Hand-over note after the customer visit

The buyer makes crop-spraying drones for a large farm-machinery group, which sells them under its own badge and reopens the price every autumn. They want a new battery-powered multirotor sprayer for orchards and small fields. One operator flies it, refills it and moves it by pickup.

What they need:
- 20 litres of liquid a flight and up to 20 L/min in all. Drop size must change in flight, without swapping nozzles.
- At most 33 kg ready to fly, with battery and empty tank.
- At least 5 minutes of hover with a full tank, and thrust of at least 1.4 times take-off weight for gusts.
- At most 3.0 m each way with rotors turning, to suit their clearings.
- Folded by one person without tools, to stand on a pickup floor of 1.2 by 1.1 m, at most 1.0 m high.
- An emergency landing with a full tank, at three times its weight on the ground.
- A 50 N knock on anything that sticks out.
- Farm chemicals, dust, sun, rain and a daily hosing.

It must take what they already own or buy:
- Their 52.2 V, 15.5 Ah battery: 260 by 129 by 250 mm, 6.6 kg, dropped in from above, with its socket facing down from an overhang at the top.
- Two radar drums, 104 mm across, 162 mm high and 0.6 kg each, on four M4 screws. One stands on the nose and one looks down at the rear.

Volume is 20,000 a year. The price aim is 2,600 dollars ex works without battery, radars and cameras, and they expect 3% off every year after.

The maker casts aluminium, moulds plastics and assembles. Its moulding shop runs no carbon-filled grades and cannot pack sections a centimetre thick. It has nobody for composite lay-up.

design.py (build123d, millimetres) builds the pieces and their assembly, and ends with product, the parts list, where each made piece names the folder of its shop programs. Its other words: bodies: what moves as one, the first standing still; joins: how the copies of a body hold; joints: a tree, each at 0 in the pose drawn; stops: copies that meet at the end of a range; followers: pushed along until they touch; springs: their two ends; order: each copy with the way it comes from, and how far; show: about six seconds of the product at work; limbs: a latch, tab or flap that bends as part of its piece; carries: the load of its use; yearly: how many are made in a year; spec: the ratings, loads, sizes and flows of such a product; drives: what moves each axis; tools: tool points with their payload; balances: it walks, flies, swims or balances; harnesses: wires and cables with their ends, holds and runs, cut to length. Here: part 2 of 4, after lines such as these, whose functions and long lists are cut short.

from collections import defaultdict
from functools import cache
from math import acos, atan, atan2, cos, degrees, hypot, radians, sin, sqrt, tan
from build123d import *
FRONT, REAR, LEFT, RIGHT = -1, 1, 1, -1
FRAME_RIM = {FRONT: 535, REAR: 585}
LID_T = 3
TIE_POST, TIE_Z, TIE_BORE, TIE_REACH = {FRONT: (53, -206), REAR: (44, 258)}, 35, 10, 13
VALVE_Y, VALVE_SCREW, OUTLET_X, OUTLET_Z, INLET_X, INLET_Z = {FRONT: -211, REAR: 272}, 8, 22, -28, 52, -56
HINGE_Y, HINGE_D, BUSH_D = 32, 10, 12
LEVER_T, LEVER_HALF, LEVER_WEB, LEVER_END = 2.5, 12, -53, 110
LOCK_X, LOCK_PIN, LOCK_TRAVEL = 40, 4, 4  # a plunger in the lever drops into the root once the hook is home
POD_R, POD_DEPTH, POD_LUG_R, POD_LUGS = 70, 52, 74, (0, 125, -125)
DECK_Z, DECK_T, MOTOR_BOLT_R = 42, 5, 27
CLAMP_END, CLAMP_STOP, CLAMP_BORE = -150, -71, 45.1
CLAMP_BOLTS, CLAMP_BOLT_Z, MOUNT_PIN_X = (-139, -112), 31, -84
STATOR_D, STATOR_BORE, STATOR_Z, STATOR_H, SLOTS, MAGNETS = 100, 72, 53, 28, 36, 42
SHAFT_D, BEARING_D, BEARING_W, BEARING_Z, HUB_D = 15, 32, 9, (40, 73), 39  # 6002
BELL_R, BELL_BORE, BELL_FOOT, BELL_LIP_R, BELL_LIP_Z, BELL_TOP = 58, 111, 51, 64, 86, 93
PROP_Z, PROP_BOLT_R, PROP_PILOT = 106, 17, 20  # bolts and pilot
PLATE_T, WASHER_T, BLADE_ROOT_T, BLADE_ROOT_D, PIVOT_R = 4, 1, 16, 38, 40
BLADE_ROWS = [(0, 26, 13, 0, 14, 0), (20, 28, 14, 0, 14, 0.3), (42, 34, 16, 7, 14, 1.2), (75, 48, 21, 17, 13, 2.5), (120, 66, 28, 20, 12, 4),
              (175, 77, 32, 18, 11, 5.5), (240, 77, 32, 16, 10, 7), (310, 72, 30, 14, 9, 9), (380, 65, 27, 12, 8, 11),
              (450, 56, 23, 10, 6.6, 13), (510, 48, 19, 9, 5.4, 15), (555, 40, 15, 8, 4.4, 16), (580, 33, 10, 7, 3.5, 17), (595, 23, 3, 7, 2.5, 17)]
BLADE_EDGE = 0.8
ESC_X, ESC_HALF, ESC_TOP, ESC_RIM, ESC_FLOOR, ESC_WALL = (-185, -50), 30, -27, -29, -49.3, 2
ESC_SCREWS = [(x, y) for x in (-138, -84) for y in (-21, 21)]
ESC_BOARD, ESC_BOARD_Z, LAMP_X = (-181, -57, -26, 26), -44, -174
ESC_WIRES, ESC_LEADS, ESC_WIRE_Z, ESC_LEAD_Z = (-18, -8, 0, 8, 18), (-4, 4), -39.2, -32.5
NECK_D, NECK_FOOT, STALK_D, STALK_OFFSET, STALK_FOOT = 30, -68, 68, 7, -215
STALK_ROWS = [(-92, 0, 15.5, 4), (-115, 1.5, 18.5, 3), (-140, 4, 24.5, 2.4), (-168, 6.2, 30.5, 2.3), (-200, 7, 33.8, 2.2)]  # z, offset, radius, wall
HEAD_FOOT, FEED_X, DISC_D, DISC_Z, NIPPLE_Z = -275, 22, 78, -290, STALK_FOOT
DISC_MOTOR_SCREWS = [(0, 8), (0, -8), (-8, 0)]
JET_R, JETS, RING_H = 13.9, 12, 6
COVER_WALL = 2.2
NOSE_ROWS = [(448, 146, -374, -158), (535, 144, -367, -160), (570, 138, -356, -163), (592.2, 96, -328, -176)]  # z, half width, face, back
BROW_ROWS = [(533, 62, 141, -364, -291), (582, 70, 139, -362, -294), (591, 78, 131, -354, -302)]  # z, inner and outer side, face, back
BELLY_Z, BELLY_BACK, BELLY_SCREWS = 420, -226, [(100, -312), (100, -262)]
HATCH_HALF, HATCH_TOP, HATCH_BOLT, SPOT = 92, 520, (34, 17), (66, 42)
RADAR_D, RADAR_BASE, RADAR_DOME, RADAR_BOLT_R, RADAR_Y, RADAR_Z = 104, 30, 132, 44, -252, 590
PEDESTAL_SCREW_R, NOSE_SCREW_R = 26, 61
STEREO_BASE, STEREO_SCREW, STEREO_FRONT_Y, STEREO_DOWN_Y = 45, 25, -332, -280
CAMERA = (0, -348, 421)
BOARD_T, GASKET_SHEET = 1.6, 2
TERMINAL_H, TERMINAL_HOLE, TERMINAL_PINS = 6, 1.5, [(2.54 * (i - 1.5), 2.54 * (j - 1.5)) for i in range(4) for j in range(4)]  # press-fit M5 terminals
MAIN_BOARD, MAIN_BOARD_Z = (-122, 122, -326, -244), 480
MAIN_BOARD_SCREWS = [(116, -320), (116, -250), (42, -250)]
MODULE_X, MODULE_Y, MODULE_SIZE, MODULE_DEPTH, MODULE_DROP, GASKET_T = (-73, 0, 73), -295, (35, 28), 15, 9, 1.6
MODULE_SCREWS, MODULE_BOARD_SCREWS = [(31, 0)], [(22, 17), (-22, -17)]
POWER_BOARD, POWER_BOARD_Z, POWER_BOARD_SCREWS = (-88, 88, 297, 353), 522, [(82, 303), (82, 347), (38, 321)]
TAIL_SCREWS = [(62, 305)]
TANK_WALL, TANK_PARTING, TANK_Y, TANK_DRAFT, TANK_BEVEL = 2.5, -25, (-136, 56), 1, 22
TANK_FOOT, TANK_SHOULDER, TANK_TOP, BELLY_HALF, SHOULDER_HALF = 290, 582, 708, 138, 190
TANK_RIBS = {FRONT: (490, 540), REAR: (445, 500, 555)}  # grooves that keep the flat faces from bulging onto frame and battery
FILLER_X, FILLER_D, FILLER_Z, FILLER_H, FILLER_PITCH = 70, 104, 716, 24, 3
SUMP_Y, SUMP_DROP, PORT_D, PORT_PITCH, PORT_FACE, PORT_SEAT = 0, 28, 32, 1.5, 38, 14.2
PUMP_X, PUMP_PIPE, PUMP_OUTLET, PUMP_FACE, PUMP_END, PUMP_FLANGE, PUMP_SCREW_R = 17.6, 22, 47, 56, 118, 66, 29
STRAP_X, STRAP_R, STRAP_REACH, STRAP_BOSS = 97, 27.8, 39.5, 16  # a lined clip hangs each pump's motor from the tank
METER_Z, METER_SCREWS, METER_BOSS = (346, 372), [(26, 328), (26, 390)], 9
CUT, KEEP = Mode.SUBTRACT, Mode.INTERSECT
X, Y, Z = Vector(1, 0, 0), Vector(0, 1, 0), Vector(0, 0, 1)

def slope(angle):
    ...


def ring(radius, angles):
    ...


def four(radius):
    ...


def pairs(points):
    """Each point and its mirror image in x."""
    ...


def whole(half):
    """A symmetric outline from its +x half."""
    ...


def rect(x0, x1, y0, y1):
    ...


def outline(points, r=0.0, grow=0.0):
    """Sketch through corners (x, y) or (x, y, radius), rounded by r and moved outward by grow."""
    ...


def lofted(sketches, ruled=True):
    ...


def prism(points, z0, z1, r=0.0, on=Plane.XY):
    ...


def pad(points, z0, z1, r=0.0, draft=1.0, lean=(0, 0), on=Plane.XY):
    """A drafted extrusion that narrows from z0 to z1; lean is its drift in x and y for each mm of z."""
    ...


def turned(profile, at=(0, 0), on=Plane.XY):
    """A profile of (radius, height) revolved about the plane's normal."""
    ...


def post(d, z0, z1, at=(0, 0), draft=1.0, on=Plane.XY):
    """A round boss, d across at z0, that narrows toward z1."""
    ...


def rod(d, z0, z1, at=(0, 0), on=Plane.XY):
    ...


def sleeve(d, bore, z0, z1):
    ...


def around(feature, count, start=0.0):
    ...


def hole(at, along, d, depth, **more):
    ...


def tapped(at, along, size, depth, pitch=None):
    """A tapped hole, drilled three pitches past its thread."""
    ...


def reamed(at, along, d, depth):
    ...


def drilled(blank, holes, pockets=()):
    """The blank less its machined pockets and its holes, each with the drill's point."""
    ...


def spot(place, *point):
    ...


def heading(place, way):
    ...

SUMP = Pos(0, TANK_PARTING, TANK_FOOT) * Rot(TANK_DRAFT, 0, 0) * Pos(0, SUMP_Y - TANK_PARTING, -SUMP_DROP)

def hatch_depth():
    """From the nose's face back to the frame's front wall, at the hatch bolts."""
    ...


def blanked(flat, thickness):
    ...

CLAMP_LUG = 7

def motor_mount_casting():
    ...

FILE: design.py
MOUNT_HOLES = [*(hole((x, y, DECK_Z), -Z, 5.5, DECK_T + 1) for x, y in four(MOTOR_BOLT_R)), *(hole((x, CLAMP_LUG, CLAMP_BOLT_Z), -Y, 4.5, 2 * CLAMP_LUG + 1) for x in CLAMP_BOLTS),
               *(tapped((MOUNT_PIN_X, way * 30, 0), Y * -way, 5, 10) for way in (1, -1)), *(tapped((x, y, ESC_TOP), Z, 3, 9) for x, y in ESC_SCREWS),
               *(tapped((x, y, 0), Z, 3, 7.5) for x, y in ring(POD_LUG_R, POD_LUGS))]


def make_motor_mount():
    seats = [rod(CLAMP_BORE, CLAMP_END - 1, CLAMP_STOP, on=Plane.YZ), rod(2 * POD_R, DECK_Z, DECK_Z + 2), rod(HUB_D + 0.1, BEARING_Z[0], DECK_Z + 1)]
    return drilled(motor_mount_casting(), MOUNT_HOLES, seats)


BASE_TOP, BASE_SHOULDER = BEARING_Z[1] + BEARING_W + 3, STATOR_Z + STATOR_H


@cache
def stator_base_casting():
    r, hub, seat_top = STATOR_BORE / 2, HUB_D / 2, BEARING_Z[1] + BEARING_W
    with BuildPart() as piece:
        add(turned([(15.7, BEARING_Z[0]), (hub + 0.3, BEARING_Z[0]), (hub + 0.8, BASE_TOP), (13.8, BASE_TOP), (14, seat_top - 0.4), (15.2, seat_top - 0.4)]))
        add(turned([(r - 2.3, STATOR_Z - 1), (r - 0.7, STATOR_Z - 1), (r + 0.3, STATOR_Z + 1), (r + 0.65, BASE_SHOULDER - 0.4), (r + 2, BASE_SHOULDER - 0.4), (r + 2.1, BASE_TOP), (r - 2.7, BASE_TOP)]))
        add(around(pad(rect(hub - 1, r - 1, -1.3, 1.3), BASE_TOP, STATOR_Z + 4, draft=0.7), 12, 15))
        add([post(9, DECK_Z - 0.4, BASE_TOP, at, -0.6) for at in four(MOTOR_BOLT_R)])
        add([post(6, BASE_TOP, DECK_Z + 20, at, 1.5) for at in four(MOTOR_BOLT_R)], mode=CUT)
    return piece.part


BASE_OUTSIDE = [(HUB_D / 2, BEARING_Z[0]), (HUB_D / 2, DECK_Z), (STATOR_BORE / 2 - 0.02, DECK_Z), (STATOR_BORE / 2 - 0.02, BASE_SHOULDER), (STATOR_BORE / 2 + 3, BASE_SHOULDER)]
BASE_INSIDE = [(BEARING_D / 2 + 0.5, BEARING_Z[0]), (BEARING_D / 2, BEARING_Z[0] + 0.5), (BEARING_D / 2, BEARING_Z[1] + BEARING_W), (13, BEARING_Z[1] + BEARING_W)]
BASE_HOLES = [tapped((x, y, DECK_Z), Z, 5, 12.5) for x, y in four(MOTOR_BOLT_R)]


def make_stator_base():
    return drilled(stator_base_casting(), BASE_HOLES, [turned([*reversed(BASE_INSIDE), *BASE_OUTSIDE, (BASE_OUTSIDE[-1][0], 30), (13, 30)])])


# A matched pair between the outer and the inner rings: outside and bore
BEARING_SPACER, SHAFT_SPACER, SPACER_LENGTH = (BEARING_D - 0.2, 28), (19, SHAFT_D + 0.1), BEARING_Z[1] - BEARING_Z[0] - BEARING_W


def make_bearing_spacer():
    return sleeve(*BEARING_SPACER, 0, SPACER_LENGTH)


def make_shaft_spacer():
    return sleeve(*SHAFT_SPACER, 0, SPACER_LENGTH)


BELL_HUB_Z, RING_TOP = BEARING_Z[1] + BEARING_W, STATOR_Z + STATOR_H + 1


@cache
def motor_bell_casting():
    r, roof = BELL_BORE / 2, BELL_TOP - 2.6
    with BuildPart() as piece:
        add(turned([(7.2, BELL_HUB_Z - 0.4), (10, BELL_HUB_Z - 0.4), (10.3, BELL_LIP_Z), (12, roof, 1), (r - 2.6, roof, 2), (r - 2.2, RING_TOP - 0.4), (r - 0.7, RING_TOP - 0.4), (r - 0.3, BELL_FOOT),
                    (BELL_R - 0.5, BELL_FOOT), (BELL_R, BELL_LIP_Z, 1), (BELL_LIP_R, BELL_LIP_Z), (BELL_LIP_R - 0.2, BELL_LIP_Z + 3.5, 1), (BELL_R - 1, BELL_TOP, 3), (12, BELL_TOP, 1), (11.6, PROP_Z + 0.4), (6.8, PROP_Z + 0.4)]))
        add(around(pad(rect(9, PROP_BOLT_R + 5, -4.8, 4.8), BELL_TOP - 1, PROP_Z + 0.4, 4.5, 1.5), 4, 45))
        add(around(pad(rect(PROP_BOLT_R + 7, 51, -1.3, 1.3), roof + 1, BELL_LIP_Z + 1.5, draft=2), 8))
        add(around(pad([(28, -6), (48, -14), (48, 14), (28, 6)], BELL_TOP + 1, roof - 1, 3, -3), 8, 22.5), mode=CUT)
    return piece.part


BELL_SEAT = [(BELL_BORE / 2 + 0.52, BELL_FOOT), (BELL_BORE / 2 + 0.02, BELL_FOOT + 0.5), (BELL_BORE / 2 + 0.02, RING_TOP), (BELL_BORE / 2 - 3, RING_TOP)]
BELL_HOLES = [tapped((x, y, PROP_Z), -Z, 5, 17.5) for x, y in four(PROP_BOLT_R)]


def make_motor_bell():
    seats = [turned([*BELL_SEAT, (BELL_SEAT[-1][0], BELL_FOOT)]), rod(SHAFT_D, BELL_FOOT, PROP_Z + 1), rod(30, BELL_FOOT, BELL_HUB_Z), rod(60, PROP_Z, PROP_Z + 1)]
    return drilled(motor_bell_casting(), BELL_HOLES, seats)


# From the retainer's end: bearing journal, press seat for the bell, and the head that pilots the propeller
SHAFT_FOOT = BEARING_Z[0] + 0.5  # short of the retainer, which so clamps rings, spacer and bell against the head
SHAFT_PROFILE = [(SHAFT_D / 2 - 0.5, SHAFT_FOOT), (SHAFT_D / 2, SHAFT_FOOT + 0.5), (SHAFT_D / 2, BELL_HUB_Z), (SHAFT_D / 2 + 0.02, BELL_HUB_Z + 1),
                 (SHAFT_D / 2 + 0.02, PROP_Z), (PROP_PILOT / 2 - 0.05, PROP_Z), (PROP_PILOT / 2 - 0.05, PROP_Z + PLATE_T)]
SHAFT_HOLE = tapped((0, 0, SHAFT_FOOT), Z, 6, 14)


def make_motor_shaft():
    return drilled(turned([(0, SHAFT_FOOT), *SHAFT_PROFILE, (0, PROP_Z + PLATE_T)]), [SHAFT_HOLE])


BLADE_PLATE = (whole([(16, -22, 12), (PIVOT_R + 15, -14, 13), (PIVOT_R + 15, 14, 13), (16, 22, 12)]),
               [(0, 0, PROP_PILOT), *((x, 0, HINGE_D - 0.3) for x in (-PIVOT_R, PIVOT_R))], [])
PLATE_HOLES = [*(reamed((x, 0, PLATE_T), -Z, HINGE_D, PLATE_T + 2) for x in (-PIVOT_R, PIVOT_R)), *(hole((x, y, PLATE_T), -Z, 5.3, PLATE_T + 1) for x, y in four(PROP_BOLT_R))]


def make_blade_plate():
    return drilled(blanked(BLADE_PLATE, PLATE_T), PLATE_HOLES)


BLADE_WASHER = (28, HINGE_D + 0.2)


def make_blade_washer():
    return sleeve(*BLADE_WASHER, 0, WASHER_T)


def blade_curves(row, hand):
    """The upper and the lower side of a cambered section, each from the leading to the trailing edge."""
    station, width, lead, pitch, thick, rise = row
    taper = min(2, 0.6 + station / 120)  # from an oval shank to an aerofoil with its mass at 38% of the chord
    crest = 1 / (2 * taper + 1)
    curves = []
    for face in (1, -1):
        points = []
        for k in range(9):
            u = k / 8
            s = 0.04 * u + 0.96 * u * u
            y = lead - s * width
            half = (thick - BLADE_EDGE / 2) / 2 * u / sqrt(crest) * ((1 - s) / (1 - crest)) ** taper + BLADE_EDGE / 2 * u
            points.append(Vector(station, hand * y, rise + y * slope(pitch) + width * pitch / 110 * s * (1 - s) + face * half))
        curves.append(Edge.make_spline(points, parameters=list(range(9))))
    return curves


def blade_sections(hand):
    sides = (blade_curves(row, hand) for row in BLADE_ROWS)
    return [Face(Wire([upper, Edge.make_line(upper @ 1, lower @ 1), lower])) for upper, lower in sides]


def blade_root():
    """The eye, laid solid: it holds 2.5 kN at 2,400 rpm."""
    r, half = BLADE_ROOT_D / 2, BLADE_ROOT_T / 2
    side = [(r, 0), (r - 0.3, half), (0, half)]
    return turned([*side, *((x, -z) for x, z in side[:0:-1])])


BLADE_HOLES = [reamed((0, 0, BLADE_ROOT_T / 2), -Z, BUSH_D, BLADE_ROOT_T + 2)]


def carbon_blade(hand):
    """The outside of a bought blade; the room between its skins is left out."""
    with BuildPart() as body:
        loft(blade_sections(hand))
        add(blade_root())
    return drilled(body.part, BLADE_HOLES)


def make_anticlockwise_blade():
    return carbon_blade(1)


def make_clockwise_blade():
    return carbon_blade(-1)


# ---------------------------------------------------------------- speed controller

ESC_PLAN = rect(*ESC_X, -ESC_HALF, ESC_HALF)
SEAL_HALF = 23.5
GROMMET_EDGE = whole([(SEAL_HALF - 0.5, ESC_BOARD_Z - 0.4), (SEAL_HALF, ESC_RIM)])
ESC_PAD, ESC_PAD_T = rect(-133, -58, -15, 15), 1.2  # squeezed to 1 mm between the case and the transistors under the board


def make_controller_case():
    inside = ESC_FLOOR + ESC_WALL
    with BuildPart() as piece:
        add(pad(ESC_PLAN, ESC_RIM, ESC_FLOOR, 4.5, 1.5))
        fillet(piece.edges().group_by(Axis.Z)[0], 2.5)
        room = pad(rect(ESC_X[0] + ESC_WALL, ESC_X[1] - ESC_WALL, ESC_WALL - ESC_HALF, ESC_HALF - ESC_WALL), ESC_RIM, inside, 2.5, 2)
        add(room.fillet(0.9, room.edges().group_by(Axis.Z)[0]), mode=CUT)
        add([post(7, ESC_BOARD_Z, inside - 0.5, at, -3) for at in ESC_SCREWS])
        fins = [(-162, -68, y) for y in (-10, -5, 0, 5, 10)] + [(-131, -91, y) for y in (-25, -20, -15, 15, 20, 25)]
        add([pad(rect(x0, x1, y - 1, y + 1), ESC_FLOOR + 0.5, ESC_FLOOR - 4, 0.9, 3) for x0, x1, y in fins])
        add(prism([*GROMMET_EDGE[:2], (SEAL_HALF, ESC_TOP), (-SEAL_HALF, ESC_TOP), *GROMMET_EDGE[2:]], ESC_X[1] - 4, ESC_X[1] + 1, on=Plane.YZ), mode=CUT)
        add([post(10, ESC_FLOOR, inside + 1, (LAMP_X, 0), -2), *(post(3.4, ESC_FLOOR, ESC_BOARD_Z, at, -2) for at in ESC_SCREWS)], mode=CUT)
    return piece.part


def make_controller_lid():
    with BuildPart() as piece:
        add(pad(ESC_PLAN, ESC_RIM, ESC_TOP, 4.5))
        add([post(6.6, ESC_RIM, ESC_BOARD_Z + BOARD_T, at) for at in ESC_SCREWS])
        lip = [(x, y) for y, x in whole([(ESC_HALF - 2.3, ESC_X[0] + 2.3), (ESC_HALF - 2.3, ESC_X[1] - 8), (ESC_HALF - 3.7, ESC_X[1] - 8), (ESC_HALF - 3.7, ESC_X[0] + 3.7)])]
        add(pad([(*p, r) for p, r in zip(lip, (2.4, 0, 0, 1, 1, 0, 0, 2.4))], ESC_RIM, ESC_RIM - 2, draft=2))
        add([post(3.3, ESC_BOARD_Z, ESC_TOP, at, -0.7) for at in ESC_SCREWS], mode=CUT)
    return piece.part


def board(edges, screws, sockets=()):
    pins = [(x + u, y + v, TERMINAL_HOLE) for kind, (x, y), _ in sockets if kind == "M5" for u, v in TERMINAL_PINS]
    return blanked(([(*p, 2) for p in rect(*edges)], [(x, y, 3.2) for x, y in screws] + pins, []), BOARD_T)


def make_controller_board():
    return board(ESC_BOARD, ESC_SCREWS)


def make_thermal_pad():
    return prism(ESC_PAD, 0, ESC_PAD_T, 2)


def make_wire_seal():
    # It grips the five power wires; the two signal bundles are potted in their holes with silicone, which is left out
    with BuildPart() as piece:
        add(prism(GROMMET_EDGE, -3, 0, on=Plane.YZ))
        add(prism(rect(-SEAL_HALF - 1, SEAL_HALF + 1, ESC_BOARD_Z - 0.4, ESC_RIM), -5, -3, on=Plane.YZ))
        add([rod(5, -6, 1, (y, ESC_WIRE_Z), Plane.YZ) for y in ESC_WIRES] + [rod(3.6, -6, 1, (y, ESC_LEAD_Z), Plane.YZ) for y in ESC_LEADS], mode=CUT)
    return piece.part


def make_lamp_lens():
    return turned([(0, -6), (6, -6, 4), (7, 0), (4.95, 0), (4.9, 1.5), (3.7, 1.5), (3.5, -4, 2), (0, -4)])


# ---------------------------------------------------------------- pod bowl and spray stalk

NECK_SCREW_Z, HEAD_SCREW_Z, RADIAL = NECK_FOOT + 7, STALK_FOOT + 5.5, (60, 180, 300)
BOWL_DRAINS = ring(25, (0, 120, 240))  # a collar keeps the water out of the neck


def bowl_notch():
    """Room for the speed controller."""
    return pad(rect(-90, ESC_X[1] + 1, -ESC_HALF - 0.9, ESC_HALF + 0.9), 1, -POD_DEPTH - 2, 3, 0.6)


@cache
def pod_bowl_moulding():
    r, foot = NECK_D / 2, -POD_DEPTH
    with BuildPart() as piece:
        add(turned([(POD_R, 0), (POD_R - 3, -34, 16), (55, foot + 3, 12), (r + 4.4, foot, 3), (r + 4.1, NECK_FOOT), (r + 0.4, NECK_FOOT), (r + 0.2, foot),
                    (r - 2.5, foot), (r - 2.3, foot + 7, 0.8), (r - 0.1, foot + 7, 0.8), (r + 0.1, foot + 3.2), (54.2, foot + 5.1, 9.8), (POD_R - 5.1, -33.2, 13.8), (POD_R - 2.2, 0)]))
        add([Rot(0, 0, a) * pad([(POD_R - 2, -4.5), (POD_LUG_R + 4.5, -4.5, 4), (POD_LUG_R + 4.5, 4.5, 4), (POD_R - 2, 4.5)], 0, -4, draft=2) for a in POD_LUGS])
        add(bowl_notch(), mode=CUT)
        add([post(3.4, 0, -5, at, -1) for at in ring(POD_LUG_R, POD_LUGS)], mode=CUT)
        add([post(5, foot - 1, foot + 6, at, -1) for at in BOWL_DRAINS], mode=CUT)
    return piece.part


def radial(radius, z, offset=0):
    """Seats of three screws round a collar: place and outward direction."""
    return [(Vector(offset + radius * x, radius * y, z), Vector(x, y, 0)) for x, y in ring(1, RADIAL)]


BOWL_HOLES = [hole(at, -out, 3.2, 5) for at, out in radial(NECK_D / 2 + 4.3, NECK_SCREW_Z)]
STALK_HOLES = [*(hole(at, -out, 4, 6) for at, out in radial(NECK_D / 2 + 0.1, NECK_SCREW_Z)), *(hole(at, -out, 3.2, 3) for at, out in radial(STALK_D / 2, HEAD_SCREW_Z, STALK_OFFSET))]
HEAD_HOLES = [hole((FEED_X, 0, HEAD_FOOT), Z, 5, 4), tapped((FEED_X, 0, NIPPLE_Z), -Z, 8, 9, 1), *(hole(at, -out, 4, 5) for at, out in radial(STALK_D / 2 - 2.6, HEAD_SCREW_Z, STALK_OFFSET)),
              *(hole(at, -out, 4, 5) for at, out in radial(28.2, HEAD_FOOT + 4.3, STALK_OFFSET))]  # the last three drain the motor's cup


def make_pod_bowl():
    return drilled(pod_bowl_moulding(), BOWL_HOLES)


def stalk_body(inside):
    """The stalk's outer shape, or with inside = 1 the room in it."""
    def circle(z, offset, radius, wall):
        return Pos(offset, 0, z) * Face(Wire.make_circle(radius - inside * wall))
    with BuildPart() as body:
        loft([circle(-POD_DEPTH, 0, NECK_D / 2, 4), circle(*STALK_ROWS[0])], ruled=True)
        loft([circle(*row) for row in STALK_ROWS])
        loft([circle(*STALK_ROWS[-1]), circle(STALK_FOOT, STALK_OFFSET, STALK_D / 2, 2.2)], ruled=True)
    return body.part


@cache
def spray_stalk_moulding():
    return drilled(stalk_body(0), [], [stalk_body(1)])


def make_spray_stalk():
    return drilled(spray_stalk_moulding(), STALK_HOLES)


@cache
def spray_head_moulding():
    r, floor = STALK_D / 2, HEAD_FOOT + 2.5
    with BuildPart() as piece:
        add(turned([(0, HEAD_FOOT), (28, HEAD_FOOT, 4), (30.4, STALK_FOOT - 8, 4), (r - 0.1, STALK_FOOT - 2), (r, STALK_FOOT), (r - 2.5, STALK_FOOT), (r - 2.7, STALK_FOOT + 11, 0.6),
                    (r - 5.8, STALK_FOOT + 11), (25.8, floor, 1.8), (0, floor)], (STALK_OFFSET, 0)))
        add(turned([(0, HEAD_FOOT + 1), (7.15, HEAD_FOOT + 1), (6.5, NIPPLE_Z), (0, NIPPLE_Z)], (FEED_X, 0)))
        add([post(4.2, HEAD_FOOT, floor + 1, (FEED_X, 0), -0.6), post(6.7, NIPPLE_Z, floor, (FEED_X, 0), 0.6)], mode=CUT)
        add([post(9, HEAD_FOOT, floor, draft=-1), *(post(3.3, HEAD_FOOT, floor, at, -1) for at in DISC_MOTOR_SCREWS)], mode=CUT)
    return piece.part


def make_spray_head():
    return drilled(spray_head_moulding(), HEAD_HOLES)


FEED_RING = (5, 21.5, 11.3, 1.2)  # offset and radius of the outer wall, radius of the inner one, wall


def make_feed_ring():
    """A gallery, welded under the head, that narrows away from the inlet and lays the liquid evenly round the disc's hub."""
    offset, outer, inner, wall = FEED_RING
    with BuildPart() as piece:
        add(post(2 * outer, 0, -RING_H, (offset, 0)))
        add(post(2 * (outer - wall), 0, wall - RING_H, (offset, 0)), mode=CUT)
        add(post(2 * (inner + wall), -RING_H, 0))
        add([post(2 * inner, -RING_H, 0), *(post(2, -RING_H, wall - RING_H, at, -1) for at in ring(JET_R, range(15, 360, 360 // JETS)))], mode=CUT)
    return piece.part


def make_spray_disc():
    r = DISC_D / 2
    with BuildPart() as piece:
        add(turned([(1.7, 0), (r, 0), (r - 0.1, 2), (5.5, 2, 1.5), (5.2, 10), (1.7, 10)]))
        add(around(pad(rect(JET_R + 5, r - 6, -0.7, 0.7), 1, 6, draft=1.5), 24))
        add(around(pad([(r - 3.6, -0.8), (r - 0.6, -0.55), (r - 0.6, 0.55), (r - 3.6, 0.8)], 1, 6), 72, 2.5))  # teeth that break the film into drops
        with BuildSketch(Plane.XY.offset(3)):  # the shaft's flat drives the disc
            Circle(3.01)
            with Locations((4.51, 0)):
                Rectangle(4, 8, mode=CUT)
        extrude(amount=8, taper=-0.6, mode=CUT)
    return piece.part


# ---------------------------------------------------------------- nose, tail and electronics

def nose_plan(half, face, back, corner=30):
    return whole([(half - corner, face), (half, face + corner), (half, back)])


def shell_body(rows, plans, wall):
    """A faceted cover from its rim to its crown; with a wall, the room inside it."""
    up = 1 if rows[-1] > rows[0] else -1
    sketches = [Pos(0, 0, z) * outline(plan, 12) for z, plan in zip(rows, plans)]
    if wall:
        insets = [(0, wall), *([(0.1 * wall, wall)] * (len(rows) - 3)), (0.5 * wall, 0.95 * wall), (wall, 0.5 * wall)]
        sketches = [Pos(0, 0, z - up * drop) * outline(plan, 12, -inset) for z, plan, (drop, inset) in zip(rows, plans, insets)]
    return lofted(sketches)


def nose_body(wall=0.0):
    """A brow stands up at each front corner."""
    with BuildPart() as body:
        add(shell_body([row[0] for row in NOSE_ROWS], [nose_plan(*row[1:]) for row in NOSE_ROWS], wall))
        plans = [[(inner, face), (outer - 29, face), (outer, face + 29), (outer, back), (inner, back)] for _, inner, outer, face, back in BROW_ROWS]
        brow = shell_body([row[0] for row in BROW_ROWS], plans, wall)
        add([brow, brow.mirror(Plane.YZ)])
    return body.part


def nose_openings():
    """The skirt ends ahead of the arm hinges; the hatch closes the notch in the face."""
    top = FRAME_RIM[FRONT] + LID_T
    return [prism([(-256, 400), (-249, top, 4), (-100, top), (-100, 400)], -200, 200, on=Plane.YZ),
            prism(whole([(HATCH_HALF - 4, 400), (HATCH_HALF - 8, HATCH_TOP - 6, 8)]), 350, 420, on=Plane.XZ)]


@cache
def nose_cover_moulding():
    crown = NOSE_ROWS[-1][0]
    with BuildPart() as piece:
        add(nose_body())
        add(nose_body(COVER_WALL), mode=CUT)
        add(nose_openings(), mode=CUT)
        add([post(RADAR_D + 1, crown, RADAR_Z - 1, (0, RADAR_Y), -2), *(post(3.4, crown, RADAR_Z - 1, (x, RADAR_Y + y), -2) for x, y in four(NOSE_SCREW_R))], mode=CUT)
    return piece.part


NOSE_HOLES = [hole((x, NOSE_ROWS[1][2], FRAME_RIM[FRONT] + LID_T + 11), Y, 16, 12) for x in (-STEREO_BASE, STEREO_BASE)]


def make_nose_cover():
    return drilled(nose_cover_moulding(), NOSE_HOLES)


HATCH_T = 7


def make_nose_hatch():
    """In the plane of the nose's face, z outward; two deep wells take its bolts to the frame."""
    height, depth = HATCH_TOP - NOSE_ROWS[0][0], hatch_depth()
    plan = whole([(HATCH_HALF, 0, 5), (HATCH_HALF - 2, height, 12)])
    with BuildPart() as piece:
        add(pad(plan, 0, HATCH_T, draft=20))
        loft([outline(plan, grow=-2.4), Pos(0, 0, HATCH_T - COVER_WALL) * outline(plan, grow=-4.1)], ruled=True, mode=CUT)
        add([post(12.4, -depth, HATCH_T - 1, at, -0.8) for at in pairs([HATCH_BOLT])])
        add([turned([(0, -depth), (2.2, -depth), (2.3, 2.5 - depth), (4.2, 2.5 - depth), (4.8, HATCH_T), (0, HATCH_T)], at) for at in pairs([HATCH_BOLT])], mode=CUT)
        add([post(24.3, 0, HATCH_T, at, -1) for at in pairs([SPOT])], mode=CUT)
    return piece.part


def belly_body(wall=0.0):
    rim, half, face, _ = NOSE_ROWS[0]
    plans = [nose_plan(half, face, BELLY_BACK), nose_plan(half - 2, face + 2, BELLY_BACK - 1), nose_plan(half - 22, face + 22, BELLY_BACK - 16)]
    return shell_body([rim, rim - 9, BELLY_Z], plans, wall)


def camera_notch():
    return pad(rect(-37, 37, -400, CAMERA[1] + 24), NOSE_ROWS[0][0] + 1, BELLY_Z - 1, 8, 2)


def make_belly_cover():
    rim = NOSE_ROWS[0][0]
    with BuildPart() as piece:
        add(belly_body())
        add(belly_body(COVER_WALL), mode=CUT)
        add([post(10.6, rim, BELLY_Z + 1, at, -1) for at in pairs(BELLY_SCREWS)])
        add([turned([(0, rim), (1.7, rim), (1.8, rim - 2.2), (3.3, rim - 2.2), (3.8, BELLY_Z), (0, BELLY_Z)], at) for at in pairs(BELLY_SCREWS)], mode=CUT)
        add(camera_notch(), mode=CUT)
        add([post(20, BELLY_Z, BELLY_Z + 3, (x, STEREO_DOWN_Y), -2) for x in (-STEREO_BASE, STEREO_BASE)], mode=CUT)
    return piece.part


TAIL_Z = FRAME_RIM[REAR] + LID_T


def tail_body(wall=0.0):
    plans = [whole([(half, front), (half, back - 44), (half - 34, back)]) for half, front, back in ((114, 250, 358), (112, 251, 355), (94, 264, 336))]
    return shell_body([TAIL_Z, TAIL_Z + 18, TAIL_Z + 34], plans, wall)


def make_tail_cover():
    with BuildPart() as piece:
        add(tail_body())
        add(tail_body(COVER_WALL), mode=CUT)
        add([post(12.4, TAIL_Z, TAIL_Z + 33, at, -1) for at in pairs(TAIL_SCREWS)])
        add([turned([(0, TAIL_Z), (2.2, TAIL_Z), (2.3, TAIL_Z + 2.5), (4.2, TAIL_Z + 2.5), (4.8, TAIL_Z + 34), (0, TAIL_Z + 34)], at) for at in pairs(TAIL_SCREWS)], mode=CUT)
    return piece.part


PEDESTAL_H = RADAR_Z - FRAME_RIM[FRONT] - LID_T


@cache
def radar_pedestal_moulding():
    with BuildPart() as piece:
        add(turned([(11, 0), (36, 0, 3), (38, PEDESTAL_H - 4, 1.5), (NOSE_SCREW_R + 5.9, PEDESTAL_H - 4), (NOSE_SCREW_R + 6, PEDESTAL_H), (35.4, PEDESTAL_H, 2), (33.4, 3, 1.5), (11.1, 3)]))
        add([post(9, 2, 11, at) for at in four(PEDESTAL_SCREW_R)])
        add([post(4.5, PEDESTAL_H, PEDESTAL_H - 5, at, -1) for at in four(RADAR_BOLT_R)] + [post(3, 0, 11, at, -0.6) for at in four(PEDESTAL_SCREW_R)], mode=CUT)
    return piece.part


PEDESTAL_HOLES = [*(tapped((x, y, 0), Z, 4, 12.5) for x, y in four(PEDESTAL_SCREW_R)), *(hole((x, y, PEDESTAL_H), -Z, 4, 5) for x, y in four(NOSE_SCREW_R))]


def make_radar_pedestal():
    return drilled(radar_pedestal_moulding(), PEDESTAL_HOLES)


MODULE_BOLTS = [(x + u, MODULE_Y + v) for x in MODULE_X for u, v in pairs(MODULE_SCREWS)]
MODULE_PLAN = [(*p, 5) for p in rect(-MODULE_SIZE[0], MODULE_SIZE[0], -MODULE_SIZE[1], MODULE_SIZE[1])]
MODULE_BOARD = (-26.5, 26.5, -23, 23)
MODULE_SEAT = GASKET_T - MODULE_DROP - BOARD_T
MODULE_GASKET = ([(*p, 5) for p in rect(-36, 36, -MODULE_SIZE[1], MODULE_SIZE[1])], [(x, y, 3.4) for x, y in pairs(MODULE_SCREWS)], [[(*p, 3) for p in rect(-26, 26, -24, 24)]])


def make_distribution_board():
    return board(MAIN_BOARD, pairs(MAIN_BOARD_SCREWS) + MODULE_BOLTS, MAIN_SOCKETS.values())


def make_power_board():
    return board(POWER_BOARD, pairs(POWER_BOARD_SCREWS), POWER_SOCKETS.values())


def make_module_board():
    return board(MODULE_BOARD, MODULE_BOARD_SCREWS)


@cache
def module_case_casting():
    w, h = MODULE_SIZE
    with BuildPart() as piece:
        add(pad(MODULE_PLAN, 0, -MODULE_DEPTH, draft=1.5))
        room = pad(rect(2 - w, w - 2, 2 - h, h - 2), 0, 1.8 - MODULE_DEPTH, 3, 2)
        add(room.fillet(1, room.edges().group_by(Axis.Z)[0]), mode=CUT)
        add([post(6.4, 0, 1 - MODULE_DEPTH, at, -1) for at in pairs(MODULE_SCREWS)] + [post(6.5, MODULE_SEAT, 1 - MODULE_DEPTH, at, -2) for at in MODULE_BOARD_SCREWS])
        add([pad(rect(x - 1, x + 1, 5 - h, h - 5), 0.5 - MODULE_DEPTH, -4 - MODULE_DEPTH, 0.9, 3) for x in range(-15, 16, 6)])
        add([post(7, 0.5 - MODULE_DEPTH, -4 - MODULE_DEPTH, at, 3) for at in MODULE_BOARD_SCREWS])
    return piece.part


MODULE_VENT = (25, -10, -MODULE_DEPTH)  # under a membrane; in the avionics module, the barometer's static port

MODULE_HOLES = [hole(MODULE_VENT, Z, 3, 3), *(tapped((x, y, 0), -Z, 3, 7) for x, y in pairs(MODULE_SCREWS)), *(tapped((x, y, MODULE_SEAT), -Z, 3, 5.5) for x, y in MODULE_BOARD_SCREWS)]


def make_module_case():
    return drilled(module_case_casting(), MODULE_HOLES)


def make_module_gasket():
    return blanked(MODULE_GASKET, GASKET_SHEET)


# ---------------------------------------------------------------- tank

KEEL_HALF, BILGE_RISE = 48, 30


@cache
def tank_body(wall=0.0):
    """The tank's outside, or with a wall the room in it: one section, drafted and bevelled to the front and the back."""
    half = [(KEEL_HALF, TANK_FOOT, 30), (BELLY_HALF - 2, TANK_FOOT + BILGE_RISE, 24), (BELLY_HALF, TANK_SHOULDER, -9), (SHOULDER_HALF, TANK_SHOULDER, 8), (SHOULDER_HALF, TANK_TOP - 36, 20), (SHOULDER_HALF - 40, TANK_TOP, 20)]
    section = whole([(x, z, abs(r - wall)) for x, z, r in half])

    def station(y, inset):
        inset += abs(y - TANK_PARTING) * slope(TANK_DRAFT)
        corners = [(x, z, r + inset * (-1 if z == TANK_SHOULDER and abs(x) == BELLY_HALF else 1)) for x, z, r in section]
        return Plane.XZ.offset(-y) * outline(corners, grow=-inset)

    (front, back), edge = TANK_Y, 0.41 * wall
    with BuildPart() as body:
        loft([station(front + wall, TANK_BEVEL + edge), station(front + TANK_BEVEL + edge, wall), station(TANK_PARTING, wall),
              station(back - TANK_BEVEL - edge, wall), station(back - wall, TANK_BEVEL + edge)], ruled=True)
        chin = Plane((0, front, 460), x_dir=X, z_dir=(0, 1, 0.1)).offset(wall)
        split(bisect_by=chin)
        groove = whole([(25 + edge, -10 + wall), (7 + edge, 8 + wall, 4 + wall)])
        add(prism(groove, -200, 100, on=Plane((0, front, 460), x_dir=X, z_dir=(0, -0.1, 1))), mode=CUT)
        rib = whole([(40 + wall / 5, wall - 10), (5 + wall / 5, 6 + wall, 12 + wall)])
        add([prism(rib, -200, 200, on=Plane((0, y, z), x_dir=Z, z_dir=X * end)) for end, y in zip(TANK_RIBS, TANK_Y) for z in TANK_RIBS[end]], mode=CUT)
        r, flare = FILLER_D / 2 - wall, TANK_TOP + 3 - edge
        add(turned([(0, flare - 9), (r + 6.5, flare - 9), (r + 6.5, flare - 6.5), (r, flare), (r, FILLER_Z), (0, FILLER_Z)], (FILLER_X, TANK_PARTING)))
    return body.part


TANK_HOLES = [hole(spot(SUMP, 0, 0, SUMP_DROP), heading(SUMP, Z), 22, 5)]


def make_tank():
    return drilled(tank_body(), TANK_HOLES, [tank_body(TANK_WALL)])


FILLER_THREAD = (9, FILLER_H)
FILLER_OUTSIDE = [(FILLER_D / 2 - 2, FILLER_H), (FILLER_D / 2, FILLER_H - 2), (FILLER_D / 2, FILLER_THREAD[0])]
FILLER_RELIEF, FILLER_FLANGE = FILLER_D / 2 - 2.1, 3


def filler_neck_moulding():
    r = FILLER_D / 2
    return turned([(r - 7, 0), (r + 1.1, 0), (r + 1, FILLER_FLANGE), (r + 0.35, FILLER_FLANGE), (r + 0.1, FILLER_H), (r - 4.25, FILLER_H), (r - 4.5, FILLER_FLANGE), (r - 6.9, FILLER_FLANGE)])


def make_filler_neck():
    """Hot-plate welded on the tank; its thread is chased on the lathe."""
    chips = [*FILLER_OUTSIDE, (FILLER_RELIEF, FILLER_THREAD[0]), (FILLER_RELIEF, FILLER_FLANGE), (FILLER_D, FILLER_FLANGE), (FILLER_D, FILLER_H)]
    return drilled(filler_neck_moulding(), [], [turned(chips)])


CAP_H, CAP_THREAD = 16, 10


@cache
def tank_cap_moulding():
    r = FILLER_D / 2
    with BuildPart() as piece:
        add(turned([(r - 1.9, 0), (r + 3, 0), (r + 2.6, CAP_H + 3, 3), (6.1, CAP_H + 3), (6.2, CAP_H), (r - 2.2, CAP_H)]))
        add(around(pad(rect(r + 1, r + 8, -1.8, 1.8), 0, CAP_H, 1.4, 1.5), 16))
        add(around(pad(rect(14, r - 4, -1.5, 1.5), CAP_H + 2, CAP_H + 10, 1.2, 1.5), 4))
    return piece.part


def make_tank_cap():
    """Its thread is chased on the lathe."""
    return drilled(tank_cap_moulding(), [], [rod(FILLER_D, -1, CAP_H)])


CAP_GASKET = (FILLER_D - 0.4, FILLER_D - 16)  # centred by the cap's relief, and captive behind its thread
FILTER_GASKET = (PORT_D + 6, PORT_D - 1)


def make_filter_gasket():
    return sleeve(*FILTER_GASKET, 0, GASKET_SHEET)


def make_cap_gasket():
    return sleeve(*CAP_GASKET, 0, GASKET_SHEET)


def make_tank_foot():
    return turned([(0, 0), (12, 0), (11.6, -11), (9, -11), (5.2, -2.7), (0, -2.7)])


def make_meter_boss():
    """Welded on, so that no screw passes through the tank's wall."""
    return turned([(0, 0), (8, 0), (7.9, 2), (5.5, 2.5), (5.3, METER_BOSS), (2.54, METER_BOSS), (2.47, 2), (0, 2)])


BILGE = Plane((0, 0, STRAP_BOSS), z_dir=(-BILGE_RISE, 0, BELLY_HALF - 2 - KEEL_HALF))


def make_strap_boss():
    """Welded to the tank's sloping bottom; it takes the screw of a pump's clip."""
    with BuildPart() as piece:
        add(post(24, 0, 2 * STRAP_BOSS, draft=-1))
        split(bisect_by=BILGE.offset(-2.5))
        add(post(13, 0, 2 * STRAP_BOSS, draft=-1))
        add(post(7.08, 0, 2 * STRAP_BOSS, draft=0.6).split(BILGE.offset(-2.5), Keep.BOTTOM), mode=CUT)
        split(bisect_by=BILGE, keep=Keep.BOTTOM)
    return piece.part


SUMP_PORTS = [Plane((0, 0, 0), x_dir=Y, z_dir=way) for way in (X, -X, -Z)]
PORT_CORE, PORT_THREAD, PORT_FLOOR = PORT_D - PORT_PITCH, 13.5, 21.5


@cache
def sump_moulding():
    with BuildPart() as piece:
        add(turned([(0, -20), (14.5, -20), (14.5, SUMP_DROP - 3.4, 1), (22, SUMP_DROP - 3), (22, SUMP_DROP), (0, SUMP_DROP)]))
        add([turned([(0, 0), (13.5, 0), (13.5, 15), (18.8, 19.5), (18.8, PORT_FACE), (0, PORT_FACE)], on=port) for port in SUMP_PORTS])
        add(post(15, 10, 22, on=Plane.XZ))
        add(turned([(0, -PORT_FLOOR - 1), (11.2, -PORT_FLOOR - 1), (10.7, SUMP_DROP - 3), (9, SUMP_DROP - 3), (8.9, SUMP_DROP), (0, SUMP_DROP)]), mode=CUT)
        add(post(8.6, 22, 8, on=Plane.XZ), mode=CUT)
        add([post(PORT_CORE - 0.4, PORT_FACE, PORT_FLOOR + 0.3, on=port) for port in SUMP_PORTS], mode=CUT)
        add([turned([(0, 0), (9.1, 0), (9.3, PORT_SEAT), (11.1, PORT_SEAT), (11.2, PORT_FLOOR + 1), (0, PORT_FLOOR + 1)], on=port) for port in SUMP_PORTS[:2]], mode=CUT)
    return piece.part


SUMP_HOLES = [tapped((0, -22, 0), Y, 10, 14.5, 1)]


def make_sump():
    """Its three ports are tapped."""
    step = PORT_FACE - PORT_THREAD
    bores = [turned([(0, PORT_FLOOR), (PORT_CORE / 2, PORT_FLOOR), (PORT_CORE / 2, step), (PORT_D / 2, step), (PORT_D / 2, PORT_FACE), (0, PORT_FACE)], on=port) for port in SUMP_PORTS]
    return drilled(sump_moulding(), SUMP_HOLES, bores)


NUT_NOSE, NUT_THREAD, NUT_COLLAR = 22.8, (27, 36), (39.5, 51)  # from the middle of the sump


NUT_OUTSIDE = [(PORT_D / 2 - 1.2, NUT_NOSE), (PORT_D / 2 - 1.2, NUT_THREAD[0] - 1.2), (PORT_D / 2, NUT_THREAD[0]), (PORT_D / 2, NUT_THREAD[1])]
NUT_RELIEF = PORT_D / 2 - 1.2


@cache
def port_nut_moulding(closed):
    """A ribbed hand nut that screws into a port of the sump."""
    r, (under, top) = PORT_D / 2, NUT_COLLAR
    eye = [(0, NUT_NOSE + 3), (0, NUT_NOSE)] if closed else [(PUMP_PIPE / 2 + 0.2, NUT_NOSE + 3), (PUMP_PIPE / 2 + 0.15, NUT_NOSE)]
    with BuildPart() as piece:
        add(turned([(r + 0.1, NUT_NOSE), (r + 0.3, under), (21, under), (20.7, top), (18.3, top), (18, under + 3, 1), (12.7, under + 3, 1), (12.4, NUT_NOSE + 3, 0.8), *eye]))
        add(around(pad(rect(19.5, 24, -1.5, 1.5), under, top - 0.5, 1.2, 1.5), 12))
    return piece.part


def port_nut(closed):
    """Its thread is chased on the lathe."""
    chips = [*NUT_OUTSIDE, (NUT_RELIEF, NUT_THREAD[1]), (NUT_RELIEF, NUT_COLLAR[0]), (PORT_D, NUT_COLLAR[0]), (PORT_D, NUT_NOSE)]
    return drilled(port_nut_moulding(closed), [], [turned(chips)])


def make_union_nut():
    return port_nut(False)


def make_filter_cap():
    return port_nut(True)


# ---------------------------------------------------------------- pump, along z from the shoulder of its inlet pipe

PUMP_SCREWS, CHAMBER_R, CHAMBER_Z, CLIP_GROOVE = ring(PUMP_SCREW_R, (30, 150, 270)), 22, 39, (3.9, 5.2)
SPINDLE_D, SPINDLE_LENGTH, SPINDLE_Z = 4, 45, PUMP_FACE - 19
IMPELLER_NOSE, IMPELLER_TAIL = PUMP_FACE - 11, PUMP_FACE + 16.3
PUMP_BUSH_D, PUMP_BUSH_FLANGE, SPIDER_Z = 7, 1.5, (32, IMPELLER_NOSE - 2.7)
SPIGOT_R, SPIGOT_END, PILOT_R = 9.1, -5.5, 23  # the inlet's O-ring lies round the spigot; the pilot centres the motor on the can


def pump_outlet():
    return post(10, 40, 14, (PUMP_OUTLET, 0), on=Plane.ZX)


@cache
def pump_head_moulding():
    r, flange, (foot, top) = PUMP_PIPE / 2, PUMP_FLANGE / 2, SPIDER_Z
    with BuildPart() as piece:
        add(turned([(0, SPIGOT_END), (SPIGOT_R - 0.4, SPIGOT_END), (SPIGOT_R, SPIGOT_END + 1), (SPIGOT_R, 0), (r - 0.3, 0), (r, 0.3),
                    (r, CLIP_GROOVE[0]), (r - 0.5, CLIP_GROOVE[0]), (r - 0.5, CLIP_GROOVE[1]), (r, CLIP_GROOVE[1]), (r, CHAMBER_Z - 3.3, 1),
                    (CHAMBER_R + 3, CHAMBER_Z - 2.8, 3), (CHAMBER_R + 3, PUMP_FACE - 4.7), (flange, PUMP_FACE - 4.4), (flange, PUMP_FACE), (0, PUMP_FACE)]))
        add(rod(17, 15, 40, (PUMP_OUTLET, 0), Plane.ZX))
        add(turned([(0, SPIGOT_END), (7.55, SPIGOT_END), (7.2, foot), (8.2, CHAMBER_Z, 1), (CHAMBER_R - 0.2, CHAMBER_Z, 1), (CHAMBER_R, PUMP_FACE), (0, PUMP_FACE)]), mode=CUT)
        add(around(pad(rect(3, 9, -0.9, 0.9), foot, CHAMBER_Z - 1.5), 3, 90))  # a spider holds the spindle's free end
        add(turned([(0, foot), (4.2, foot), (4, top), (SPINDLE_D / 2 + 0.5, top), (SPINDLE_D / 2 + 0.1, top - 0.8), (SPINDLE_D / 2 + 0.02, foot + 3), (0, foot + 3)]))
        add([sleeve(51, 46.6, PUMP_FACE - 1.15, PUMP_FACE), pump_outlet()], mode=CUT)
    return piece.part


PUMP_HEAD_HOLES = [tapped((0, 40, PUMP_OUTLET), -Y, 12, 11, 1.5), *(hole((x, y, PUMP_FACE), -Z, 3.3, 5) for x, y in PUMP_SCREWS)]


def make_pump_head():
    return drilled(pump_head_moulding(), PUMP_HEAD_HOLES)


def make_pump_can():
    """The wall between the liquid and the magnet cup; it carries the impeller's spindle."""
    f = PUMP_FACE
    with BuildPart() as piece:
        add(turned([(11.7, f - 2), (CHAMBER_R - 0.2, f - 2), (CHAMBER_R - 0.1, f), (PUMP_FLANGE / 2, f), (PUMP_FLANGE / 2 - 0.05, f + 2), (13.2, f + 2, 0.6), (12.9, f + 21, 1.5),
                    (4.2, f + 21, 0.6), (4, f + 28), (0, f + 28), (0, f + 26), (SPINDLE_D / 2, f + 26), (SPINDLE_D / 2, f + 19), (11.4, f + 19, 0.6)]))
        add(turned([(PILOT_R - 1.6, f + 2), (PILOT_R, f + 2), (PILOT_R - 0.03, f + 4), (PILOT_R - 0.5, f + 4.5), (PILOT_R - 1.5, f + 4.5)]))
        add([post(3.3, f, f + 2, at, -1) for at in PUMP_SCREWS], mode=CUT)
    return piece.part


def impeller_flat():
    """The flat by which the magnet drives the impeller."""
    return pad(rect(5.2, 8, -5, 5), PUMP_FACE + 3, PUMP_FACE + 19, draft=-0.6)


@cache
def impeller_moulding():
    f = PUMP_FACE
    with BuildPart() as piece:
        add(turned([(3.3, IMPELLER_NOSE), (5.2, IMPELLER_NOSE), (5.5, f - 5.5, 1), (20.4, f - 5.5), (20.5, f - 3.5), (6.8, f - 3.5, 0.6), (6.7, f + 3), (5.97, f + 3), (5.83, IMPELLER_TAIL), (3, IMPELLER_TAIL)]))
        add(around(pad(rect(7, 19.8, -0.9, 0.9), f - 4.5, CHAMBER_Z + 0.5, 0.6), 6))
        add(impeller_flat(), mode=CUT)
    return piece.part


# The bushes' bore, and six holes that even out the pressure on the disc
IMPELLER_HOLES = [reamed((0, 0, IMPELLER_NOSE), Z, PUMP_BUSH_D, 29), *(hole((x, y, PUMP_FACE - 5.5), Z, 3, 3) for x, y in ring(9.5, range(30, 360, 60)))]


def make_impeller():
    return drilled(impeller_moulding(), IMPELLER_HOLES)


def make_pump_cover():
    with BuildPart() as piece:
        add(turned([(25, 0), (24.6, 12, 4), (0, 12), (0, 10), (22.6, 10, 2), (23, 0)]))
        add([post(7, 0, 11, (x, 0), -1) for x in (-17, 17)])
        add([post(d, 12, 0, at, -0.7) for d, at in ((3.3, (-17, 0)), (3.3, (17, 0)), (10.4, (0, 0)))], mode=CUT)
    return piece.part


# ---------------------------------------------------------------- standard parts

CAP_HEADS = {3: (5.5, 3, 2.5), 4: (7, 4, 3), 5: (8.5, 5, 4), 6: (10, 6, 5)}  # ISO 4762: diameter, height, key
BUTTON_HEADS = {3: (5.7, 1.65, 2), 4: (7.6, 2.2, 2.5), 5: (9.5, 2.75, 3), 6: (10.5, 3.3, 4)}  # ISO 7380
LOCK_NUTS = {3: (5.5, 2.4, 4), 4: (7, 3.2, 5), 5: (8, 4.7, 6.2), 6: (10, 5.2, 7), 8: (13, 6.8, 9.2)}  # ISO 10511: flats, hexagon, height
GROMMETS = {12: (8, 16), 20: (15, 25)}  # by hole: bore, flange


def hexagon(flats, z0, z1):
    return prism(ring(flats / sqrt(3), range(0, 360, 60)), z0, z1)


def unit(solids, less=()):
    """The outside of a bought part."""
    with BuildPart() as piece:
        add(solids)
        if less:
            add(less, mode=CUT)
    return piece.part


def make_cap_screw(d, length):
    head, high, key = CAP_HEADS[d]
    profile = [(0, -length), (0.38 * d, -length), (d / 2, 0.12 * d - length), (d / 2, 0), (head / 2, 0), (head / 2, 0.9 * high), (0.45 * head, high), (0, high)]
    return unit(turned(profile), hexagon(key, 0.45 * high, high))


def make_button_screw(d, length):
    head, high, key = BUTTON_HEADS[d]
    profile = [(0, -length), (0.38 * d, -length), (d / 2, 0.12 * d - length), (d / 2, 0), (head / 2, 0), (head / 2, 0.15 * high), (0.42 * head, 0.65 * high, high), (0.25 * head, high), (0, high)]
    return unit(turned(profile), hexagon(key, 0.4 * high, high))


def make_lock_nut(d):
    flats, body, high = LOCK_NUTS[d]
    return unit([hexagon(flats, 0, body), post(0.94 * flats, body, high, draft=18)], rod(d, 0, high))


def make_dowel(d, length):
    return turned([(0, 0), (0.4 * d, 0), (d / 2, 0.1 * d), (d / 2, length - 0.1 * d), (0.4 * d, length), (0, length)])


def make_o_ring(bore, cord):
    with BuildPart() as piece:
        Torus((bore + cord) / 2, cord / 2)
    return piece.part


def make_rivet():
    return turned([(0, -LEVER_T - 2.4), (2.4, -LEVER_T - 2.4, 2.4), (3.5, -LEVER_T), (2, -LEVER_T), (2, 0), (3.5, 0), (2.4, 2.4, 2.4), (0, 2.4)])


def make_hinge_bush():
    return turned([(5, -14), (5.6, -14), (6, -13.2), (6, 0), (9, 0), (9, 1), (5, 1)])


def make_bearing_inner_ring():
    return sleeve(20.4, SHAFT_D, 0, BEARING_W)


def make_bearing_outer_ring():
    return unit([sleeve(BEARING_D, 27, 0, BEARING_W), sleeve(28, 20.6, 0.3, BEARING_W - 0.3)])


def make_circlip():
    """DIN 471 22 x 1.2, in its groove."""
    return unit([rod(25.5, 0, 1.2, (0, 0.55)), prism(rect(-5.8, 5.8, -14.2, -8), 0, 1.2, 1.5)], [rod(PUMP_PIPE - 1, 0, 2), prism(rect(-1.8, 1.8, -20, 0), 0, 2), *(rod(2, 0, 2, at) for at in pairs([(3.8, -12.1)]))])


def make_grommet(d):
    """Push-in rubber grommet for a hole of d in a 3 mm panel."""
    r, (bore, flange) = d / 2, (size / 2 for size in GROMMETS[d])
    return turned([(bore, -5.5), (r - 0.5, -5.5), (r + 0.8, -3), (r, -3), (r, 0), (flange, 0), (flange, 2, 1.2), (bore, 2)])


def make_cable_clip():
    eye = (TIE_BORE / 2 + 1.2, TIE_REACH)
    return unit([rod(TIE_BORE + 2.4, -5, 5, eye, Plane.ZX), prism([(-5, -5, 4), (TIE_REACH - 1, -5), (TIE_REACH - 1, 5), (-5, 5, 4)], 0, 2.4)], [rod(TIE_BORE, -6, 6, eye, Plane.ZX), rod(4.4, 0, 3)])


def make_insert(d, length):
    """Knurled brass insert, set with heat."""
    return sleeve(d + 1, d, -length, 0)


def make_clinch_nut():
    return turned([(2, -0.9), (2.7, -0.9), (2.7, 0), (3.95, 0), (3.95, 2), (2, 2)])


def make_pump_bush():
    bore, r = SPINDLE_D / 2 + 0.03, PUMP_BUSH_D / 2
    return turned([(bore, -8), (r - 0.3, -8), (r, -7.4), (r, 0), (5, 0), (5, PUMP_BUSH_FLANGE), (bore, PUMP_BUSH_FLANGE)])


def make_pump_clip():
    """DIN 3016 loop clamp round the x axis, drawn closed."""
    legs = [prism([(7.5, 0), (-7.5, 0), (-7.5, -STRAP_REACH - 7.5, 6), (7.5, -STRAP_REACH - 7.5, 6)], STRAP_R - 2, STRAP_R)]
    return unit([rod(2 * STRAP_R - 0.1, -7.5, 7.5, on=Plane.YZ), *legs], [rod(2 * STRAP_R - 2, -8, 8, on=Plane.YZ), rod(6.4, 0, STRAP_R, (0, -STRAP_REACH))])


def make_pump_clip_liner():
    return turned(rect(24.9, STRAP_R - 1, -8.7, 8.7), on=Plane.YZ)


def make_plunger_body():
    return unit([rod(8, -LEVER_T, 0), hexagon(10, 0, 3)], rod(LOCK_PIN + 0.06, -LEVER_T, 3))


def make_plunger_knob():
    r, tip = LOCK_PIN / 2, -LEVER_T - LOCK_TRAVEL
    return turned([(0, tip), (r - 0.4, tip), (r, tip + 0.4), (r, 3.2), (6, 3.2), (6, 10, 2), (8, 12), (8, 15, 1.5), (0, 15)])


# ---------------------------------------------------------------- bought units

def make_stator_core():
    r = STATOR_D / 2
    tooth = prism([(37, -1.6), (r - 1.2, -1.6), (r - 1, -3.3), (r - 0.1, -3.3), (r - 0.1, 3.3), (r - 1, 3.3), (r - 1.2, 1.6), (37, 1.6)], 0, STATOR_H)
    return unit([sleeve(78, STATOR_BORE, 0, STATOR_H), *around(tooth, SLOTS)])


def make_stator_winding():
    coil = unit(prism([(39.3, -2.9), (48.4, -3.7), (48.4, 3.7), (39.3, 2.9)], -3, STATOR_H + 3), prism(rect(30, 50, -1.6, 1.6), 0, STATOR_H))
    return unit([sleeve(86, 80, -5, -2.5), *around(coil, SLOTS)])


def make_magnet_ring():
    return unit([sleeve(BELL_BORE, 107, 0, STATOR_H + 2), *around(prism(rect(50.6, 54, -3.1, 3.1), 1, STATOR_H + 1), MAGNETS)])


def make_disc_motor():
    return unit(turned([(0, 0), (14, 0, 1), (14, 32, 3), (5, 32), (5, 40), (4, 40), (4, 33), (0, 33)]), [rod(18.4, 6, 27), rod(6.1, 0, 6), *(rod(3, 0, 5, at) for at in DISC_MOTOR_SCREWS)])


DISC_SHAFT = DISC_Z + 3 - HEAD_FOOT - 2.5


def make_disc_motor_rotor():
    return unit([rod(18, 6.05, 26.95), rod(6, DISC_SHAFT, 7)], [rod(3, DISC_SHAFT, DISC_SHAFT + 7), prism(rect(2.5, 4, -4, 4), DISC_SHAFT, DISC_SHAFT + 9)])


def make_pump_motor():
    f = PUMP_FACE + 2
    case = turned([(19.5, f + 2.7), (PILOT_R + 0.05, f + 2.7), (PILOT_R + 0.05, f), (PUMP_FLANGE / 2, f), (PUMP_FLANGE / 2, f + 4), (25, f + 4), (25, PUMP_END), (5, PUMP_END), (5, PUMP_END + 13), (0, PUMP_END + 13),
                   (0, PUMP_END - 4), (11.2, PUMP_END - 4), (11.2, f + 36), (3.05, f + 36), (3.05, f + 31), (19.5, f + 31)])
    return unit(case, [*(rod(3.3, f, f + 4, at) for at in PUMP_SCREWS), *(rod(3, PUMP_END - 6, PUMP_END, (x, 0)) for x in (-17, 17)), *(sleeve(52, 47, z, z + 2) for z in range(f + 32, PUMP_END - 4, 4))])


def make_pump_motor_rotor():
    f = PUMP_FACE + 2
    return turned([(14, f + 1), (19, f + 1), (19, f + 30), (3, f + 30), (3, f + 36.05), (11, f + 36.05), (11, PUMP_END - 4.05), (0, PUMP_END - 4.05), (0, f + 27), (14, f + 27)])


def make_impeller_magnet():
    foot, top = PUMP_FACE + 3, PUMP_FACE + 17
    return unit(rod(21.6, foot, top), turned([(0, foot), (5.97, foot), (5.82, top), (0, top)]) - impeller_flat())


def barb(bore, z0, z1, at=(0, 0), on=Plane.XY):
    """A hose's union nut and tail."""
    return turned([(0, z0), (bore, z0), (bore, (z0 + 2 * z1) / 3, 1), (bore / 2, (z0 + 2 * z1) / 3), (bore / 2, z1), (0, z1)], at, on)


ELBOW_Z, ELBOW_REACH, NIPPLE_H = 14, 22, 31


def make_hose_nipple():
    """Its check valve keeps the hose full when the spray is shut off, and its orifice shares the flow evenly between two heads."""
    return unit([rod(8, -7, 0), hexagon(11, 0, 4), rod(13, 4, 18), barb(6, 18, NIPPLE_H)], [rod(3.7, -7, 0), rod(4.8, 0, NIPPLE_H)])


def make_hose_elbow():
    return unit([rod(12, -9, 0), hexagon(15, 0, 5), turned([(0, 5), (6.5, 5), (6.5, ELBOW_Z + 7, 4), (0, ELBOW_Z + 7)]), rod(11, 0, 9, (0, ELBOW_Z), Plane.YZ), barb(8, 8, ELBOW_REACH, (0, ELBOW_Z), Plane.YZ)],
                [rod(8, -9, ELBOW_Z + 4), rod(6.5, 0, ELBOW_REACH, (0, ELBOW_Z), Plane.YZ)])


METER_BACK = TANK_Y[1] + METER_BOSS
METER_Y, METER_REACH = (METER_BACK + 12, METER_BACK + 22), 50


def make_flow_meter():
    back, (low, high) = METER_BACK, METER_Z
    ports = list(zip(METER_Y, METER_Z))
    solids = [prism(rect(low - 24, high + 24, -33, 33), back, back + 3, 6, Plane.ZX), prism(rect(low - 12, high + 12, -32, 32), back + 3, back + 34, 6, Plane.ZX)]
    solids += [barb(8, way * 32, way * METER_REACH, at, Plane.YZ) for at in ports for way in (1, -1)]
    return unit(solids, [*(rod(6.5, -60, 60, at, Plane.YZ) for at in ports), *(rod(4.5, back, back + 3, (z, x), Plane.ZX) for x, z in pairs(METER_SCREWS))])


def make_spray_valve():
    """It hangs by its coil; the inlet's tail is for hose 12 x 8, and the two outlets' tails, which point up, are for 8 x 6."""
    outlets, half = pairs([(OUTLET_X, 0)]), OUTLET_X + 10
    solids = [prism(rect(-12, 12, -12, 12), INLET_Z, 0, 4), prism(rect(-half, half, -12, 12), INLET_Z - 11, INLET_Z + 11, 6),
              barb(8, half, INLET_X, (0, INLET_Z), Plane.YZ), *(barb(6, INLET_Z + 11, OUTLET_Z, at) for at in outlets)]
    ways = [rod(6.5, -OUTLET_X - 4, INLET_X, (0, INLET_Z), Plane.YZ), *(rod(4.8, INLET_Z, OUTLET_Z, at) for at in outlets)]
    return unit(solids, [*ways, *(rod(4, -6, 0, (0, y)) for y in (-VALVE_SCREW, VALVE_SCREW))])


def make_level_probe():
    return unit([rod(10, -9, 0), hexagon(14, 0, 5), rod(11, 5, 14)])


def make_outlet_strainer():
    return turned([(0, -NUT_NOSE), (8, -NUT_NOSE), (8, 20), (10.65, 20), (10.65, SUMP_DROP - 3), (7.6, SUMP_DROP - 3), (7.6, -22), (0, -22)])


def make_filler_strainer():
    r = FILLER_D / 2 - 5
    return turned([(0, -100), (34, -100), (r - 2.5, 0), (r, 0), (r, 3), (r - 2.7, 3), (33.5, -99.5), (0, -99.5)])
